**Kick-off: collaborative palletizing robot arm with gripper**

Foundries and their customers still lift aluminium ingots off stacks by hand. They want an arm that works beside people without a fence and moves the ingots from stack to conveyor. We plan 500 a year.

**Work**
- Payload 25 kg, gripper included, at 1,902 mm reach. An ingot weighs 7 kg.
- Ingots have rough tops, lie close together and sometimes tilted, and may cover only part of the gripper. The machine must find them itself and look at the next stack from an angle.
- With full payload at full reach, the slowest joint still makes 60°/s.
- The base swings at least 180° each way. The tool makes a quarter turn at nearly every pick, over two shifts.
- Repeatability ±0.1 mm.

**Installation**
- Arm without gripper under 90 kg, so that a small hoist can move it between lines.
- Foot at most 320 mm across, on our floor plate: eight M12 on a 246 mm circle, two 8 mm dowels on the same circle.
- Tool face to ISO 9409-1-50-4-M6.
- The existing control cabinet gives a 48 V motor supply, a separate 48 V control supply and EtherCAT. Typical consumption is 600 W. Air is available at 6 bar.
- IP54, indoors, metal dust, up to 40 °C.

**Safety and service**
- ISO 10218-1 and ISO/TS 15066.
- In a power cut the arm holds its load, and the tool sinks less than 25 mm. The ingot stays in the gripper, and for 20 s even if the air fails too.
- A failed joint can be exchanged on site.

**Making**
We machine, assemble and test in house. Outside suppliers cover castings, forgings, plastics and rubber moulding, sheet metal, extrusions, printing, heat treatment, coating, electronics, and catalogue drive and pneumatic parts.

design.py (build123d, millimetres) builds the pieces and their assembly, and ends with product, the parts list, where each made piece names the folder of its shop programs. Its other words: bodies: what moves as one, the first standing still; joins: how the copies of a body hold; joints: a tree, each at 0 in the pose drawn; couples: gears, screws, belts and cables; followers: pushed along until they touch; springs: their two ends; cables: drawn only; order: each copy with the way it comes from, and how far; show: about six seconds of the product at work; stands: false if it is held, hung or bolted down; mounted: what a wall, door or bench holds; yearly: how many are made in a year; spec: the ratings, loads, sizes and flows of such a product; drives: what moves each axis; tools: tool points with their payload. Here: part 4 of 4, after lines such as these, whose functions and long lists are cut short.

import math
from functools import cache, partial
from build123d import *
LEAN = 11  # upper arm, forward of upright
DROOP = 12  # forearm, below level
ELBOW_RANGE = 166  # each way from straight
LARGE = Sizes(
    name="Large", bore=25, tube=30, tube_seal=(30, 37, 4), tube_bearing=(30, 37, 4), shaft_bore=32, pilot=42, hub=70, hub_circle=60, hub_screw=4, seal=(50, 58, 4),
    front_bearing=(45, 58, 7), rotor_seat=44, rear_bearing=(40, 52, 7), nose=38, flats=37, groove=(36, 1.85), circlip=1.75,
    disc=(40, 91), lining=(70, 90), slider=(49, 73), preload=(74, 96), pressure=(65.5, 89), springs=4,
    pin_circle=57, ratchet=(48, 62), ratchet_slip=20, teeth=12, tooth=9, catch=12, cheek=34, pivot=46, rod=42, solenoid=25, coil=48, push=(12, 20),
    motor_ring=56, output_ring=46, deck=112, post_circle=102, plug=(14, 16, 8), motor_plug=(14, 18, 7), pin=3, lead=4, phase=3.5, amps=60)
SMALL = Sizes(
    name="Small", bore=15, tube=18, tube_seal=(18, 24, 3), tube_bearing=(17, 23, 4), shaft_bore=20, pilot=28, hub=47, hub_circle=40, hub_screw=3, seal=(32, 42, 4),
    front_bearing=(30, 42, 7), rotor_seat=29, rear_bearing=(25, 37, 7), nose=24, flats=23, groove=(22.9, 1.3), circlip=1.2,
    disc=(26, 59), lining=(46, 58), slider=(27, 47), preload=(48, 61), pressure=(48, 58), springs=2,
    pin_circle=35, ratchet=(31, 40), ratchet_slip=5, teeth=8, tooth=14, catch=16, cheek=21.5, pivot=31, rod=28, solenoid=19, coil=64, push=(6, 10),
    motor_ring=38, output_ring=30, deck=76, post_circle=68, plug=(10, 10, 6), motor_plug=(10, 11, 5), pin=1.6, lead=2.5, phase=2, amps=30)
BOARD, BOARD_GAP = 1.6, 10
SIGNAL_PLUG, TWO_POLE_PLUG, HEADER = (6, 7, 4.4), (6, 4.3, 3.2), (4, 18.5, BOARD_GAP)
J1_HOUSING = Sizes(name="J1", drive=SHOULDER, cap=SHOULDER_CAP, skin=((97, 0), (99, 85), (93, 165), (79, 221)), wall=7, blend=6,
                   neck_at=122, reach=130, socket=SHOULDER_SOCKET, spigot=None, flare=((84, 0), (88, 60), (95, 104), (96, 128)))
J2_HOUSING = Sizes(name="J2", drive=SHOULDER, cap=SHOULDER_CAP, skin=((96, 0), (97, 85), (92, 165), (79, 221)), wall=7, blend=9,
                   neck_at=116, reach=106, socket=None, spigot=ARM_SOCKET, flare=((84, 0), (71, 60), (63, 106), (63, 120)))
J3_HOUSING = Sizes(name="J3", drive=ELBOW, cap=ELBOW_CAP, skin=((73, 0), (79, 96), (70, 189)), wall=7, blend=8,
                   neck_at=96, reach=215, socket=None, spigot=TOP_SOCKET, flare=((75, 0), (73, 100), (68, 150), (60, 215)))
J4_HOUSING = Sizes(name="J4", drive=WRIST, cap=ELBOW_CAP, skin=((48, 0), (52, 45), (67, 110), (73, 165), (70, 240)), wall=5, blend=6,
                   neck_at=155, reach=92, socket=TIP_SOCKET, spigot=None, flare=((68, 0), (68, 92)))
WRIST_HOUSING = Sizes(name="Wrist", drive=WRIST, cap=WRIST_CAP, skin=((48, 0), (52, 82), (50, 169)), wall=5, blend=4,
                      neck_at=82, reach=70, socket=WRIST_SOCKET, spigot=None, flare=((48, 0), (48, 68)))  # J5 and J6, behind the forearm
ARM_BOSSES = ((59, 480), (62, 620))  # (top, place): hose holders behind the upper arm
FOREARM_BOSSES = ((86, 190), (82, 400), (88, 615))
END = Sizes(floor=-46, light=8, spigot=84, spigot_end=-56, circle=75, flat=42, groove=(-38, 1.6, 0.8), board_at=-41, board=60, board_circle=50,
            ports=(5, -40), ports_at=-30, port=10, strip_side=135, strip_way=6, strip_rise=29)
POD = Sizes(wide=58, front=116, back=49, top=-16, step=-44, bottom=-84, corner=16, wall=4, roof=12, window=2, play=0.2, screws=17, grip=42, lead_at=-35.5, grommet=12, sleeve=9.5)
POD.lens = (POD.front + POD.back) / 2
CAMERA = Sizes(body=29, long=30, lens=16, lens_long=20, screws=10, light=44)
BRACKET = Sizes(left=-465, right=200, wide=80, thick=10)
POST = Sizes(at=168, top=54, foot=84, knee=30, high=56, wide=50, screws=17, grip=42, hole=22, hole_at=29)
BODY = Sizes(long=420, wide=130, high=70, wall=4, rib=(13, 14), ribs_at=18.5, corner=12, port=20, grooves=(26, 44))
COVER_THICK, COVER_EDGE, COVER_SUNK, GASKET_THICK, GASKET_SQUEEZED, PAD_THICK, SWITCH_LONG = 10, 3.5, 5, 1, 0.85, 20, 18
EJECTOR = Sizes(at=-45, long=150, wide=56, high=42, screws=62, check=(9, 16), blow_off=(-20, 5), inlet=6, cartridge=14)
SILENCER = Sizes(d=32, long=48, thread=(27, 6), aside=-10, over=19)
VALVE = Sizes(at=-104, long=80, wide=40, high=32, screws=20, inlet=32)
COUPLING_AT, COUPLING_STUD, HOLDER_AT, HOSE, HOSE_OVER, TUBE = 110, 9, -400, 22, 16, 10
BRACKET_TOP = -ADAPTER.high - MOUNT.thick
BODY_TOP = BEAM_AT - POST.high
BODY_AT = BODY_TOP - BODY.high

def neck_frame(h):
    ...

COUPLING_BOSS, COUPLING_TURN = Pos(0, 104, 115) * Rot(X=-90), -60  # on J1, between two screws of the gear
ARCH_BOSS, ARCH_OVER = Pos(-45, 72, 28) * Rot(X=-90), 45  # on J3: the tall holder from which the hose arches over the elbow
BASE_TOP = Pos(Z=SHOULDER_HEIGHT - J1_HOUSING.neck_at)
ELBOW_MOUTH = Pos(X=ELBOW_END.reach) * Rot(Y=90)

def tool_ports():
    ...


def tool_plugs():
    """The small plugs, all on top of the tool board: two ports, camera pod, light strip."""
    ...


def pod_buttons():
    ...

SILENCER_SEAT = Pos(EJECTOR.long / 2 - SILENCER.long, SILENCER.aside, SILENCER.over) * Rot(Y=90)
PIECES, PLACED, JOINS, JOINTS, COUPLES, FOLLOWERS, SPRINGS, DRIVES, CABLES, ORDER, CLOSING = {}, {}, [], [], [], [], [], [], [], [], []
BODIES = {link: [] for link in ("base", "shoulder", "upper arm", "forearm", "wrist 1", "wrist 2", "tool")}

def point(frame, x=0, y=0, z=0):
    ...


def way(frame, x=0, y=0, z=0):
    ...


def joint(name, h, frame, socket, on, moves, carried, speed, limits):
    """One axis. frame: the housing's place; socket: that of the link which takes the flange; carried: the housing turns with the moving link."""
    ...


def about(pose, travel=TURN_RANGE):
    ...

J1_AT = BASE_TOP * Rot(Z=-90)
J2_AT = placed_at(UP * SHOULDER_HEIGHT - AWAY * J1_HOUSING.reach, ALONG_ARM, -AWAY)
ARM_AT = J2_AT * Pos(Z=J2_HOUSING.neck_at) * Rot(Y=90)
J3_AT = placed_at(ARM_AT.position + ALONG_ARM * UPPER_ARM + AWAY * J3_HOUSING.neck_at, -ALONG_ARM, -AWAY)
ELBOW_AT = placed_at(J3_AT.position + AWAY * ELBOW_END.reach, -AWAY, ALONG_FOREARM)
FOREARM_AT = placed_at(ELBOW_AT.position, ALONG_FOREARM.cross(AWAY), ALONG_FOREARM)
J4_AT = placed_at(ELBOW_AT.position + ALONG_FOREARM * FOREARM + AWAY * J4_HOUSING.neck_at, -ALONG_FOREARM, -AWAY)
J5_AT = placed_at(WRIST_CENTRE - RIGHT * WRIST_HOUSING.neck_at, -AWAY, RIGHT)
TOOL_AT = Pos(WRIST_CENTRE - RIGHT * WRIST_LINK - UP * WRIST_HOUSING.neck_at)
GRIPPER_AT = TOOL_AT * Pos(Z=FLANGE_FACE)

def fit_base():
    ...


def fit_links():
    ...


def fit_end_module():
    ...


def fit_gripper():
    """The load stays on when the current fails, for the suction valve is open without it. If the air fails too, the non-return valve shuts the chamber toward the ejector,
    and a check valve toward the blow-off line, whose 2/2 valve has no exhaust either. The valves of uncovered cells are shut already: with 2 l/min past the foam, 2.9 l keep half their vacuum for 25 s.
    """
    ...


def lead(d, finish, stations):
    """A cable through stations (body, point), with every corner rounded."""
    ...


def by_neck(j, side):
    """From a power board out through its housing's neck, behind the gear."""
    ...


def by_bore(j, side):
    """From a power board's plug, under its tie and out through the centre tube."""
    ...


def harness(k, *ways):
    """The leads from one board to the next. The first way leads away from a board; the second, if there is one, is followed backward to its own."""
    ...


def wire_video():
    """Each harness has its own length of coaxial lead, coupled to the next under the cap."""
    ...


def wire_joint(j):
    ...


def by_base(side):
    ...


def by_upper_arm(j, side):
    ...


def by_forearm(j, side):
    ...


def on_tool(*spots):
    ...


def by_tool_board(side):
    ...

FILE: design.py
def wire_end_module():
    *to_ports, to_pod, to_strip = tool_plugs()
    high, strip, rim = END.board_at + BOARD + SIGNAL_PLUG[2] / 2, END.floor - END.light / 2, END.board / 2 + 1.2
    start, back, front, beside = to_pod.position.Y, POD.lens - CAMERA.body / 2, POD.lens + CAMERA.body / 2, CAMERA.body / 2 + 5
    for plug, port in zip(to_ports, tool_ports()):
        for side, colour in ((1.8, "brown"), (0.6, "blue"), (-0.6, "black"), (-1.8, "white")):
            lead(1, f"{colour} rubber", on_tool(*((*point(plug, out, side)[:2], high) for out in (0, 3)), *(point(port, 0, side, z) for z in (-17, -9))))
    for side, finish in ((0.6, "red rubber"), (-0.6, "black rubber")):
        row, lamp = high + side, back - 4.5 + side
        lead(1, finish, on_tool((*point(to_strip, 0, side)[:2], high), *(point(Rot(Z=END.strip_side), r, side, z) for r, z in ((rim, high), (rim, strip), (END.spigot / 2, strip)))))
        lead(1, finish, on_tool((-0.6, start, row), (-0.6, back, row)))
        lead(1, finish, on_tool((0.6, start, row), (0.6, lamp, row), (0.6, lamp, POD.bottom + 9)))
        for hand, button in zip((1, -1), pod_buttons()):
            _, y, z = point(button, 0, -side, -7)
            lead(1, finish, on_tool((1.8 * hand, start, row), (1.8 * hand, back - 10, row), (beside * hand, back - 3, row), (beside * hand, front + 5, z), (0, front + 5, z), (0, y, z)))


def hose(d, finish, stations):
    """A free hose through stations (body, point) or, where it is held, (body, point, direction)."""
    spots = [Vector(station[1]) for station in stations]
    runs = [(b - a) / (b - a).length ** 2 for a, b in zip(spots, spots[1:])]
    free = [[round(v, 4) for v in (before + after).normalized()] for before, after in zip([runs[0], *runs], [*runs, runs[-1]])]
    CABLES.append({"d": d, "finish": finish, "through": [[body, list(spot), held[0] if held else heading] for (body, spot, *held), heading in zip(stations, free)]})


def held(body, frame, *spot, **heading):
    return body, point(frame, *spot), way(frame, **heading)


def dress():
    """The outside hoses."""
    feed, deck, ejector = J1_AT * COUPLING_BOSS * Rot(Z=COUPLING_TURN), BRACKET_TOP + HOSE_OVER, BODY_TOP + POST.hole_at
    tool = lambda *spot: ("tool", point(GRIPPER_AT, *spot))
    behind_arm = lambda side: [held("upper arm", ARM_AT, top + HOSE_OVER, side, z, z=1) for top, z in ARM_BOSSES]
    under_forearm = lambda side: [held("forearm", FOREARM_AT, top + HOSE_OVER, side, z, z=1) for top, z in FOREARM_BOSSES[:2]]
    # air and signal come up from the floor in one hose, whose loop lets J1 turn once each way
    hose(8, "#242020 rubber", [("base", (400, 90, 4), [0, -1, 0]), ("base", (400, -250, 4), [0, -1, 0]), ("base", (330, -320, 4)), ("base", (260, -250, 4), [0, 1, 0]),
                               ("base", (260, 20, 4), [0, 1, 0]), ("base", (228, 72, 5)),
                               ("base", (175, 70, 18)), ("base", (140, 52, 58)), ("shoulder", (120, 38, 115)), held("shoulder", feed, -34, 0, HOSE_OVER, x=1)])
    # air conduit: loops at the shoulder, arches over the elbow, hangs deep before the wrist
    hose(HOSE, "#17171c rubber", [
        held("shoulder", feed, 30, 0, HOSE_OVER, x=1), ("shoulder", (146, -66, 312)), ("upper arm", (137, -112, 400)), ("upper arm", (70, -146, 506)), ("upper arm", (-30, -162, 610)),
        *behind_arm(0), ("upper arm", (-112, -148, 950)), ("upper arm", (-66, -160, 1070)), held("upper arm", J3_AT * ARCH_BOSS, 0, 0, ARCH_OVER, x=-1), ("upper arm", (-50, -126, 1272)),
        ("upper arm", (-26, -10, 1352)), ("forearm", (-56, 74, 1290)), ("forearm", (-96, 88, 1150)), ("forearm", (-205, 10, 1022)), *under_forearm(0),
        ("forearm", (-640, -40, 922)), ("forearm", (-708, -10, 800)), ("forearm", (-716, 14, 670)), ("forearm", (-704, 46, 572)), ("forearm", (-722, 122, 528)),
        ("tool", (-780, 184, 576)), ("tool", (-855, 190, 676)), ("tool", (-935, 182, 754)), held("tool", GRIPPER_AT, COUPLING_AT + 30, 0, deck, x=-1)])
    # signal lead, tied to the conduit, with one spare coil
    hose(9, "#242020 rubber", [
        held("shoulder", feed, 20, -12, HOSE_OVER, x=1), ("shoulder", (106, -70, 290)), ("upper arm", (74, -122, 372)), ("upper arm", (16, -158, 484)),
        *behind_arm(19), ("upper arm", (-84, -158, 950)), ("upper arm", (-14, -152, 1080)), ("upper arm", (-8, -136, 1190)), ("upper arm", (0, -102, 1300)),
        ("upper arm", (-8, -10, 1360)), ("forearm", (-38, 84, 1292)), ("forearm", (-84, 102, 1140)), ("forearm", (-208, 28, 1008)), *under_forearm(19),
        ("forearm", (-650, -16, 930)), ("forearm", (-726, 6, 800)), ("forearm", (-692, -34, 738)), ("forearm", (-634, -44, 718)), ("forearm", (-586, -40, 768)),
        ("forearm", (-636, -28, 818)), ("forearm", (-690, -4, 764)), ("forearm", (-696, 14, 660)), ("forearm", (-686, 46, 560)), ("forearm", (-722, 122, 508)),
        ("tool", (-800, 168, 556)), ("tool", (-872, 166, 654)), ("tool", (-940, 162, 752)), held("tool", GRIPPER_AT, COUPLING_AT + 20, -12, deck, x=-1)])
    # the ties round both, with their tails: at the top of the arch, and at the coil
    for body, middle, r, tail in (("upper arm", Pos(-20, -10, 1355), 19, (45, 0, 8)), ("forearm", Pos(-713, -5, 802) * Rot(X=90) * Rot(Y=-120), 21, (12, 0, 23))):
        tie = [middle * Rot(Y=turn) for turn in range(-300, 61, 90)]
        hose(2, "white plastic" if body == "upper arm" else "black plastic", [*(held(body, place, 0, 0, r, x=1) for place in tie), (body, point(tie[-1], *tail))])
    # spare lead, which runs on inside the conduit from its first holder
    hose(9, "#242020 rubber", [
        held("shoulder", feed, 20, 12, HOSE_OVER, x=1), ("shoulder", (140, -44, 318)), ("upper arm", (112, -96, 400)), ("upper arm", (36, -136, 508)), ("upper arm", (-44, -152, 596)), behind_arm(0)[0]])
    # the valve's air and the switch's signal pass behind the adapter; the valve's lead comes from a tool port
    hose(6, "#2c2a2c rubber", [held("tool", GRIPPER_AT, COUPLING_AT - 34, 0, deck, x=-1), tool(52, 14, deck + 3), tool(24, 46, deck + 3), tool(-40, 54, deck),
                               held("tool", GRIPPER_AT, VALVE.at + VALVE.inlet, VALVE.wide / 2, deck, y=-1)])
    hose(4, "#242020 rubber", [held("tool", GRIPPER_AT, COUPLING_AT - 20, 9, deck - 7, x=-1), tool(72, 26, deck - 7), tool(52, 51, deck - 7), tool(-60, 56, deck - 7),
                               held("tool", GRIPPER_AT, VALVE.at, VALVE.wide / 2, deck - 7, y=-1)])
    hose(5, "#242020 rubber", [held("tool", TOOL_AT * tool_ports()[1], 0, 0, 9, z=1), tool(54, -62, 16), tool(20, -66, -18), tool(-36, -46, 0), tool(-100, -12, 20),
                               held("tool", GRIPPER_AT, VALVE.at - VALVE.inlet, 0, BRACKET_TOP + VALVE.high, z=-1)])
    # suck and blow-off tubes from the valve, round the bracket's end, to the ejector; and the vacuum switch's lead
    valve_end, post_face = VALVE.at - VALVE.long / 2, -POST.at - POST.top / 2
    for side, reach in ((-TUBE / 2, 40), (TUBE / 2, 66)):
        hose(TUBE, "#2c2a2c rubber", [
            held("tool", GRIPPER_AT, valve_end, side, deck + side / 2, x=-1), tool(-290, side, deck + 16 + side), held("tool", GRIPPER_AT, HOLDER_AT, side, deck + side / 2, x=-1),
            tool(BRACKET.left - reach + 16, side, deck - 18), tool(BRACKET.left - reach - 2, side, -92), tool(BRACKET.left - reach + 56, side, -143 - side),
            held("tool", GRIPPER_AT, post_face - 10, side, ejector, x=1), held("tool", GRIPPER_AT, EJECTOR.at - EJECTOR.long / 2, side, ejector, x=1)])
    switch = -BODY.long / 2 - GASKET_SQUEEZED - COVER_THICK - SWITCH_LONG
    hose(5, "#242020 rubber", [
        held("tool", GRIPPER_AT, valve_end, -3, deck + 7, x=-1), tool(-290, -4, deck + 24), held("tool", GRIPPER_AT, HOLDER_AT, -3, deck + 7, x=-1), tool(BRACKET.left - 26, -20, -62),
        tool(-400, -26, -140), tool(-320, -12, -200), held("tool", GRIPPER_AT, switch, 0, BODY_AT + BODY.high / 2, x=1)])


if __name__ == "__main__":
    J1 = joint("J1", J1_HOUSING, J1_AT, BASE_TOP, "base", "shoulder", True, 100, about(0))
    J2 = joint("J2", J2_HOUSING, J2_AT, J1_AT * neck_frame(J1_HOUSING), "shoulder", "upper arm", True, 100, about(LEAN))
    J3 = joint("J3", J3_HOUSING, J3_AT, ELBOW_AT * ELBOW_MOUTH, "upper arm", "forearm", False, 130, about(90 + DROOP - LEAN, ELBOW_RANGE))
    J4 = joint("J4", J4_HOUSING, J4_AT, J5_AT * neck_frame(WRIST_HOUSING), "forearm", "wrist 1", False, 195, about(-DROOP))
    J5 = joint("J5", WRIST_HOUSING, J5_AT, TOOL_AT * neck_frame(WRIST_HOUSING), "wrist 1", "wrist 2", False, 210, about(0))
    J6 = joint("J6", WRIST_HOUSING, TOOL_AT, TOOL_AT, "wrist 2", "tool", False, 225, about(0))
    fit_base()
    fit_links()
    fit_end_module()
    fit_gripper()
    for each in (J1, J2, J3, J4, J5, J6):
        wire_joint(each)
    harness(LARGE, by_base, partial(by_bore, J1))
    harness(LARGE, partial(by_neck, J1), partial(by_bore, J2))
    harness(LARGE, partial(by_upper_arm, J2), partial(by_neck, J3))
    harness(SMALL, partial(by_bore, J3), partial(by_forearm, J4))
    harness(SMALL, partial(by_bore, J4), partial(by_neck, J5))
    harness(SMALL, partial(by_bore, J5), partial(by_neck, J6))
    harness(SMALL, partial(by_bore, J6))
    harness(SMALL, by_tool_board)
    wire_end_module()
    wire_video()
    dress()

    assembly = Compound(children=[
        *PLACED["J1 housing"],  # J1 housing
        *PLACED["Shoulder stator"],  # Shoulder stator
        *PLACED["Shoulder roller outer ring"],  # Shoulder roller outer ring
        *PLACED["Shoulder circular spline"],  # Shoulder circular spline
        *PLACED["Shoulder roller inner ring"],  # Shoulder roller inner ring
        *PLACED["Shoulder flexspline"],  # Shoulder flexspline
        *PLACED["Shoulder wave generator"],  # Shoulder wave generator
        *PLACED["Shoulder rotor shaft"],  # Shoulder rotor shaft
        *PLACED["Shoulder front plate"],  # Shoulder front plate
        *PLACED["Lip seal 30x37"],  # Lip seal 30x37
        *PLACED["Lip seal 50x58"],  # Lip seal 50x58
        *PLACED["Bearing 6809 inner ring"],  # Bearing 6809 inner ring
        *PLACED["Bearing 6809 outer ring"],  # Bearing 6809 outer ring
        *PLACED["Shoulder rotor"],  # Shoulder rotor
        *PLACED["Screw M4x12"],  # Screw M4x12
        *PLACED["Shoulder flange"],  # Shoulder flange
        *PLACED["Shoulder centre tube"],  # Shoulder centre tube
        *PLACED["Large friction disc"],  # Large friction disc
        *PLACED["Large friction lining"],  # Large friction lining
        *PLACED["Shoulder pressure spring"],  # Shoulder pressure spring
        *PLACED["Large preload plate"],  # Large preload plate
        *PLACED["Brake spring"],  # Brake spring
        *PLACED["Large sliding plate"],  # Large sliding plate
        *PLACED["Guide pin"],  # Guide pin
        *PLACED["Large brake lever"],  # Large brake lever
        *PLACED["Dowel 2x6"],  # Dowel 2x6
        *PLACED["Large sensor carrier"],  # Large sensor carrier
        *PLACED["Large motor encoder head"],  # Large motor encoder head
        *PLACED["Large output encoder head"],  # Large output encoder head
        *PLACED["Bearing F6706 inner ring"],  # Bearing F6706 inner ring
        *PLACED["Bearing F6706 outer ring"],  # Bearing F6706 outer ring
        *PLACED["Screw M2x8"],  # Screw M2x8
        *PLACED["Solenoid nut"],  # Solenoid nut
        *PLACED["Large solenoid"],  # Large solenoid
        *PLACED["Large solenoid plunger"],  # Large solenoid plunger
        *PLACED["Large control board"],  # Large control board
        *PLACED["Stacking header"],  # Stacking header
        *PLACED["Large power board"],  # Large power board
        *PLACED["Large power plug"],  # Large power plug
        *PLACED["Large motor plug"],  # Large motor plug
        *PLACED["Signal plug"],  # Signal plug
        *PLACED["Two-pole plug"],  # Two-pole plug
        *PLACED["Bearing 6808 inner ring"],  # Bearing 6808 inner ring
        *PLACED["Bearing 6808 outer ring"],  # Bearing 6808 outer ring
        *PLACED["Bearing shim 52"],  # Bearing shim 52
        *PLACED["Shoulder rear plate"],  # Shoulder rear plate
        *PLACED["Heat post"],  # Heat post
        *PLACED["Heat spreader"],  # Heat spreader
        *PLACED["Gap pad"],  # Gap pad
        *PLACED["Sunk screw M3x20"],  # Sunk screw M3x20
        *PLACED["Sunk screw M3x8"],  # Sunk screw M3x8
        *PLACED["Large cable guide"],  # Large cable guide
        *PLACED["Screw M6x110"],  # Screw M6x110
        *PLACED["Screw M8x25"],  # Screw M8x25
        *PLACED["Screw M3x12"],  # Screw M3x12
        *PLACED["Standoff 22"],  # Standoff 22
        *PLACED["Thrust shim 38"],  # Thrust shim 38
        *PLACED["Tolerance ring 38"],  # Tolerance ring 38
        *PLACED["Large ratchet"],  # Large ratchet
        *PLACED["Circlip 38"],  # Circlip 38
        *PLACED["Large motor encoder ring"],  # Large motor encoder ring
        *PLACED["Set screw M2.5x6"],  # Set screw M2.5x6
        *PLACED["Standoff 10"],  # Standoff 10
        *PLACED["Large output encoder ring"],  # Large output encoder ring
        *PLACED["Screw M3x6"],  # Screw M3x6
        *PLACED["Set screw M4x5"],  # Set screw M4x5
        *PLACED["Shoulder harness bush"],  # Shoulder harness bush
        *PLACED["Large harness tie"],  # Large harness tie
        *PLACED["Video lead tie"],  # Video lead tie
        *PLACED["Video coupler"],  # Video coupler
        *PLACED["Shoulder cap O-ring"],  # Shoulder cap O-ring
        *PLACED["Shoulder cap"],  # Shoulder cap
        *PLACED["J2 housing"],  # J2 housing
        *PLACED["J3 housing"],  # J3 housing
        *PLACED["Elbow stator"],  # Elbow stator
        *PLACED["Elbow roller outer ring"],  # Elbow roller outer ring
        *PLACED["Elbow circular spline"],  # Elbow circular spline
        *PLACED["Elbow roller inner ring"],  # Elbow roller inner ring
        *PLACED["Elbow flexspline"],  # Elbow flexspline
        *PLACED["Elbow wave generator"],  # Elbow wave generator
        *PLACED["Elbow rotor shaft"],  # Elbow rotor shaft
        *PLACED["Elbow front plate"],  # Elbow front plate
        *PLACED["Elbow rotor"],  # Elbow rotor
        *PLACED["Elbow flange"],  # Elbow flange
        *PLACED["Elbow centre tube"],  # Elbow centre tube
        *PLACED["Elbow pressure spring"],  # Elbow pressure spring
        *PLACED["Elbow power board"],  # Elbow power board
        *PLACED["Small power plug"],  # Small power plug
        *PLACED["Elbow rear plate"],  # Elbow rear plate
        *PLACED["Screw M5x90"],  # Screw M5x90
        *PLACED["Screw M6x20"],  # Screw M6x20
        *PLACED["Elbow harness bush"],  # Elbow harness bush
        *PLACED["Small harness tie"],  # Small harness tie
        *PLACED["Elbow cap O-ring"],  # Elbow cap O-ring
        *PLACED["Elbow cap"],  # Elbow cap
        *PLACED["J4 housing"],  # J4 housing
        *PLACED["Wrist stator"],  # Wrist stator
        *PLACED["Wrist roller outer ring"],  # Wrist roller outer ring
        *PLACED["Wrist circular spline"],  # Wrist circular spline
        *PLACED["Wrist roller inner ring"],  # Wrist roller inner ring
        *PLACED["Wrist flexspline"],  # Wrist flexspline
        *PLACED["Wrist wave generator"],  # Wrist wave generator
        *PLACED["Wrist rotor shaft"],  # Wrist rotor shaft
        *PLACED["Wrist front plate"],  # Wrist front plate
        *PLACED["Lip seal 18x24"],  # Lip seal 18x24
        *PLACED["Lip seal 32x42"],  # Lip seal 32x42
        *PLACED["Bearing 6806 inner ring"],  # Bearing 6806 inner ring
        *PLACED["Bearing 6806 outer ring"],  # Bearing 6806 outer ring
        *PLACED["Wrist rotor"],  # Wrist rotor
        *PLACED["Wrist flange"],  # Wrist flange
        *PLACED["Wrist centre tube"],  # Wrist centre tube
        *PLACED["Small friction disc"],  # Small friction disc
        *PLACED["Small friction lining"],  # Small friction lining
        *PLACED["Wrist pressure spring"],  # Wrist pressure spring
        *PLACED["Small preload plate"],  # Small preload plate
        *PLACED["Small sliding plate"],  # Small sliding plate
        *PLACED["Small brake lever"],  # Small brake lever
        *PLACED["Small sensor carrier"],  # Small sensor carrier
        *PLACED["Small motor encoder head"],  # Small motor encoder head
        *PLACED["Small output encoder head"],  # Small output encoder head
        *PLACED["Bearing F6703 inner ring"],  # Bearing F6703 inner ring
        *PLACED["Bearing F6703 outer ring"],  # Bearing F6703 outer ring
        *PLACED["Small solenoid"],  # Small solenoid
        *PLACED["Small solenoid plunger"],  # Small solenoid plunger
        *PLACED["Small control board"],  # Small control board
        *PLACED["Small power board"],  # Small power board
        *PLACED["Small motor plug"],  # Small motor plug
        *PLACED["Bearing 6805 inner ring"],  # Bearing 6805 inner ring
        *PLACED["Bearing 6805 outer ring"],  # Bearing 6805 outer ring
        *PLACED["Bearing shim 37"],  # Bearing shim 37
        *PLACED["Wrist rear plate"],  # Wrist rear plate
        *PLACED["Small cable guide"],  # Small cable guide
        *PLACED["Screw M3x65"],  # Screw M3x65
        *PLACED["Screw M4x16"],  # Screw M4x16
        *PLACED["Thrust shim 24"],  # Thrust shim 24
        *PLACED["Tolerance ring 24"],  # Tolerance ring 24
        *PLACED["Small ratchet"],  # Small ratchet
        *PLACED["Circlip 24"],  # Circlip 24
        *PLACED["Small motor encoder ring"],  # Small motor encoder ring
        *PLACED["Small output encoder ring"],  # Small output encoder ring
        *PLACED["Wrist harness bush"],  # Wrist harness bush
        *PLACED["Wrist housing"],  # Wrist housing
        *PLACED["Wrist cap O-ring"],  # Wrist cap O-ring
        *PLACED["Wrist cap"],  # Wrist cap
        *PLACED["Sunk screw M3x6"],  # Sunk screw M3x6
        *PLACED["Slip ring case"],  # Slip ring case
        *PLACED["Slip ring rotor"],  # Slip ring rotor
        *PLACED["Screw M2x6"],  # Screw M2x6
        *PLACED["Base"],  # Base
        *PLACED["Base connector"],  # Base connector
        *PLACED["Connector gasket"],  # Connector gasket
        *PLACED["Base lid gasket"],  # Base lid gasket
        *PLACED["Base lid"],  # Base lid
        *PLACED["Screw M4x8"],  # Screw M4x8

        *PLACED["Shoulder seam seal"],  # Shoulder seam seal
        *PLACED["Shoulder slide ring"],  # Shoulder slide ring
        *PLACED["Dowel 6x12"],  # Dowel 6x12
        *PLACED["Shoulder band"],  # Shoulder band
        *PLACED["Sunk screw M8x25"],  # Sunk screw M8x25
        *PLACED["Upper arm"],  # Upper arm
        *PLACED["Screw M8x30"],  # Screw M8x30
        *PLACED["Upper arm band"],  # Upper arm band
        *PLACED["Sunk screw M6x20"],  # Sunk screw M6x20
        *PLACED["Elbow end piece"],  # Elbow end piece
        *PLACED["Forearm"],  # Forearm
        *PLACED["Elbow seam seal"],  # Elbow seam seal
        *PLACED["Elbow slide ring"],  # Elbow slide ring
        *PLACED["Elbow band"],  # Elbow band
        *PLACED["Forearm root band"],  # Forearm root band
        *PLACED["Sunk screw M5x16"],  # Sunk screw M5x16
        *PLACED["Forearm tip band"],  # Forearm tip band
        *PLACED["Wrist seam seal"],  # Wrist seam seal
        *PLACED["Wrist slide ring"],  # Wrist slide ring
        *PLACED["Dowel 3x8"],  # Dowel 3x8
        *PLACED["Wrist band"],  # Wrist band
        *PLACED["Sunk screw M4x12"],  # Sunk screw M4x12
        *PLACED["Rating plate"],  # Rating plate
        *PLACED["Hose holder"],  # Hose holder
        *PLACED["Tall hose holder"],  # Tall hose holder
        *PLACED["Hose coupling"],  # Hose coupling
        *PLACED["End module"],  # End module
        *PLACED["Board spacer"],  # Board spacer
        *PLACED["Tool board gap pad"],  # Tool board gap pad
        *PLACED["Tool board"],  # Tool board
        *PLACED["Pod plug"],  # Pod plug
        *PLACED["Light strip"],  # Light strip
        *PLACED["Light ring"],  # Light ring
        *PLACED["Light ring gasket"],  # Light ring gasket
        *PLACED["Tool flange"],  # Tool flange
        *PLACED["Camera pod"],  # Camera pod
        *PLACED["Camera"],  # Camera
        *PLACED["Ring light"],  # Ring light
        *PLACED["Camera window"],  # Camera window
        *PLACED["Cable sleeve"],  # Cable sleeve
        *PLACED["Sunk screw M3x16"],  # Sunk screw M3x16
        *PLACED["Teach button"],  # Teach button
        *PLACED["Tool port"],  # Tool port
        *PLACED["Screw M4x50"],  # Screw M4x50
        *PLACED["Vacuum body"],  # Vacuum body
        *PLACED["Cell valve"],  # Cell valve
        *PLACED["Cover gasket"],  # Cover gasket
        *PLACED["End cover"],  # End cover
        *PLACED["Screw M5x16"],  # Screw M5x16
        *PLACED["Blanking plug"],  # Blanking plug
        *PLACED["Vacuum switch"],  # Vacuum switch
        *PLACED["Ejector O-ring"],  # Ejector O-ring
        *PLACED["Ejector"],  # Ejector
        *PLACED["Non-return valve"],  # Non-return valve
        *PLACED["Silencer"],  # Silencer
        *PLACED["Blow-off check valve"],  # Blow-off check valve
        *PLACED["Foam pad"],  # Foam pad
        *PLACED["Gripper bracket"],  # Gripper bracket
        *PLACED["Gripper beam"],  # Gripper beam
        *PLACED["Beam cap"],  # Beam cap
        *PLACED["Screw M6x12"],  # Screw M6x12
        *PLACED["Bracket rail"],  # Bracket rail
        *PLACED["Screw M5x20"],  # Screw M5x20
        *PLACED["Air valve"],  # Air valve
        *PLACED["Screw M5x50"],  # Screw M5x50
        *PLACED["Gripper post"],  # Gripper post
        *PLACED["Beam stop"],  # Beam stop
        *PLACED["Screw M5x25"],  # Screw M5x25
        *PLACED["Screw M6x16"],  # Screw M6x16
        *PLACED["Screw M4x40"],  # Screw M4x40
        *PLACED["Tool adapter"],  # Tool adapter
        *PLACED["Adapter plate"],  # Adapter plate
        *PLACED["Screw M6x30"],  # Screw M6x30
    ])

product = {
    "name": "Collaborative palletizing robot arm",
    "yearly": 500,
    "pieces": PIECES,
    "bodies": BODIES,
    "joins": JOINS,
    "joints": JOINTS,
    "couples": COUPLES,
    "followers": FOLLOWERS,
    "springs": SPRINGS,
    "drives": DRIVES,
    "tools": [{"on": "Tool flange-1", "at": point(GRIPPER_AT), "payload_kg": 25}],  # the gripper's 8 kg count toward it
    # Two supplies come from the control box through the base connector: the motor bus, 48 V 60 A, and the control supply, 48 V 3 A. Their fuses, earth and braking resistor are there,
    # and the resistor that precharges the 2.1 mF of the six power boards.
    # Each joint has two processors, each with its own 3.3 V and current amplifiers. Both read both encoders, watch force, speed and place, compare, and report to the
    # control box's safety controller over the bus (FSoE). Either one alone takes the gate drivers' supply away and drops the brake, and both switches are read back (category 3).
    # The stop button and that controller work a two-channel relay: in 0.5 s the drives brake, let the catches in and lower the load on to the next tooth;
    # then, whatever they do, two contactors open both supplies (stop category 1).
    # Gate drivers and brake solenoids hang on the control supply alone, which a turning motor cannot feed; so the bridges go off and the catches go in without software.
    # Both supplies, 0 V and the EtherCAT lead run from power board to power board, J1 to J6, and on to the tool board; each node is entered at its port 0.
    # A 20 A fuse on J3's board guards the 1.5 mm2 cores of the wrist, which gets 0.8 kW at most.
    # Each power board: a three-phase bridge for its motor (three phase leads), and control supply to 12 V. It reports bus voltage, its own heat, and phase currents to 165 A (wrist 41 A).
    # At peak torque the motors take 83 A (wrist 25 A) at the crest, which is 59 A (18 A) r.m.s.
    # Each control board, on the control supply through the stacking header: 5 V, 0.3 A for both encoder heads (a lead each), 3.3 V for the processors,
    # and the switches of the brake solenoid (two leads). The brakes pull in one after the other, with 1 A for 0.1 s.
    # Tool board: 48 to 24 V, 1.5 A, with a 1.5 A fuse at its feed and a 2 A fuse for the ports.
    # Each tool port has four leads: 24 V, 0 V, and two inputs or two outputs. Light strip, camera, ring light and each button have two.
    # The camera's pictures go to the base connector by coaxial leads that are coupled under each cap. In J6 all leads pass a slip ring.
    # Gripper: the valve has 6 bar through the outside hose, which the stop leaves on, and an output of a tool port for each coil; two tubes feed the ejector,
    # and the vacuum switch's signal goes back by the valve's block and the outside lead.
    "cables": CABLES,
    "order": ORDER + CLOSING,
    "show": [{"move": {"J2": 22, "J3": 14, "J4": -36}, "seconds": 1},
             {"move": {"J2": -6, "J3": -8, "J4": 14}, "seconds": 1},
             {"move": {"J1": 100, "J6": 90}, "seconds": 1.5},
             {"move": {"J2": 32, "J3": -4, "J4": -28}, "seconds": 1},
             {"move": {"J1": 40, "J2": 0, "J3": -15, "J4": 15, "J5": 35, "J6": 0}, "seconds": 1.2},
             {"move": {"J1": 0, "J3": 0, "J4": 0, "J5": 0}, "seconds": 1}],
    "spec": {"grams": 81600 + 8000,  # the arm, and an estimate for the gripper
             "volts": 48, "watts": 600, "ip": 54, "mates": [["Tool flange-1", "PCD 50"]],
             "flows": [{"of": "air", "bar": 0.6, "in": point(GRIPPER_AT, z=BODY_AT - PAD_THICK / 2), "bore": 0.7,
                        "out": point(GRIPPER_AT * Pos(EJECTOR.at, 0, BODY_TOP) * SILENCER_SEAT, z=SILENCER.long - 5)}]},
    "stands": False,
    "mounted": ["Base-1"],
}
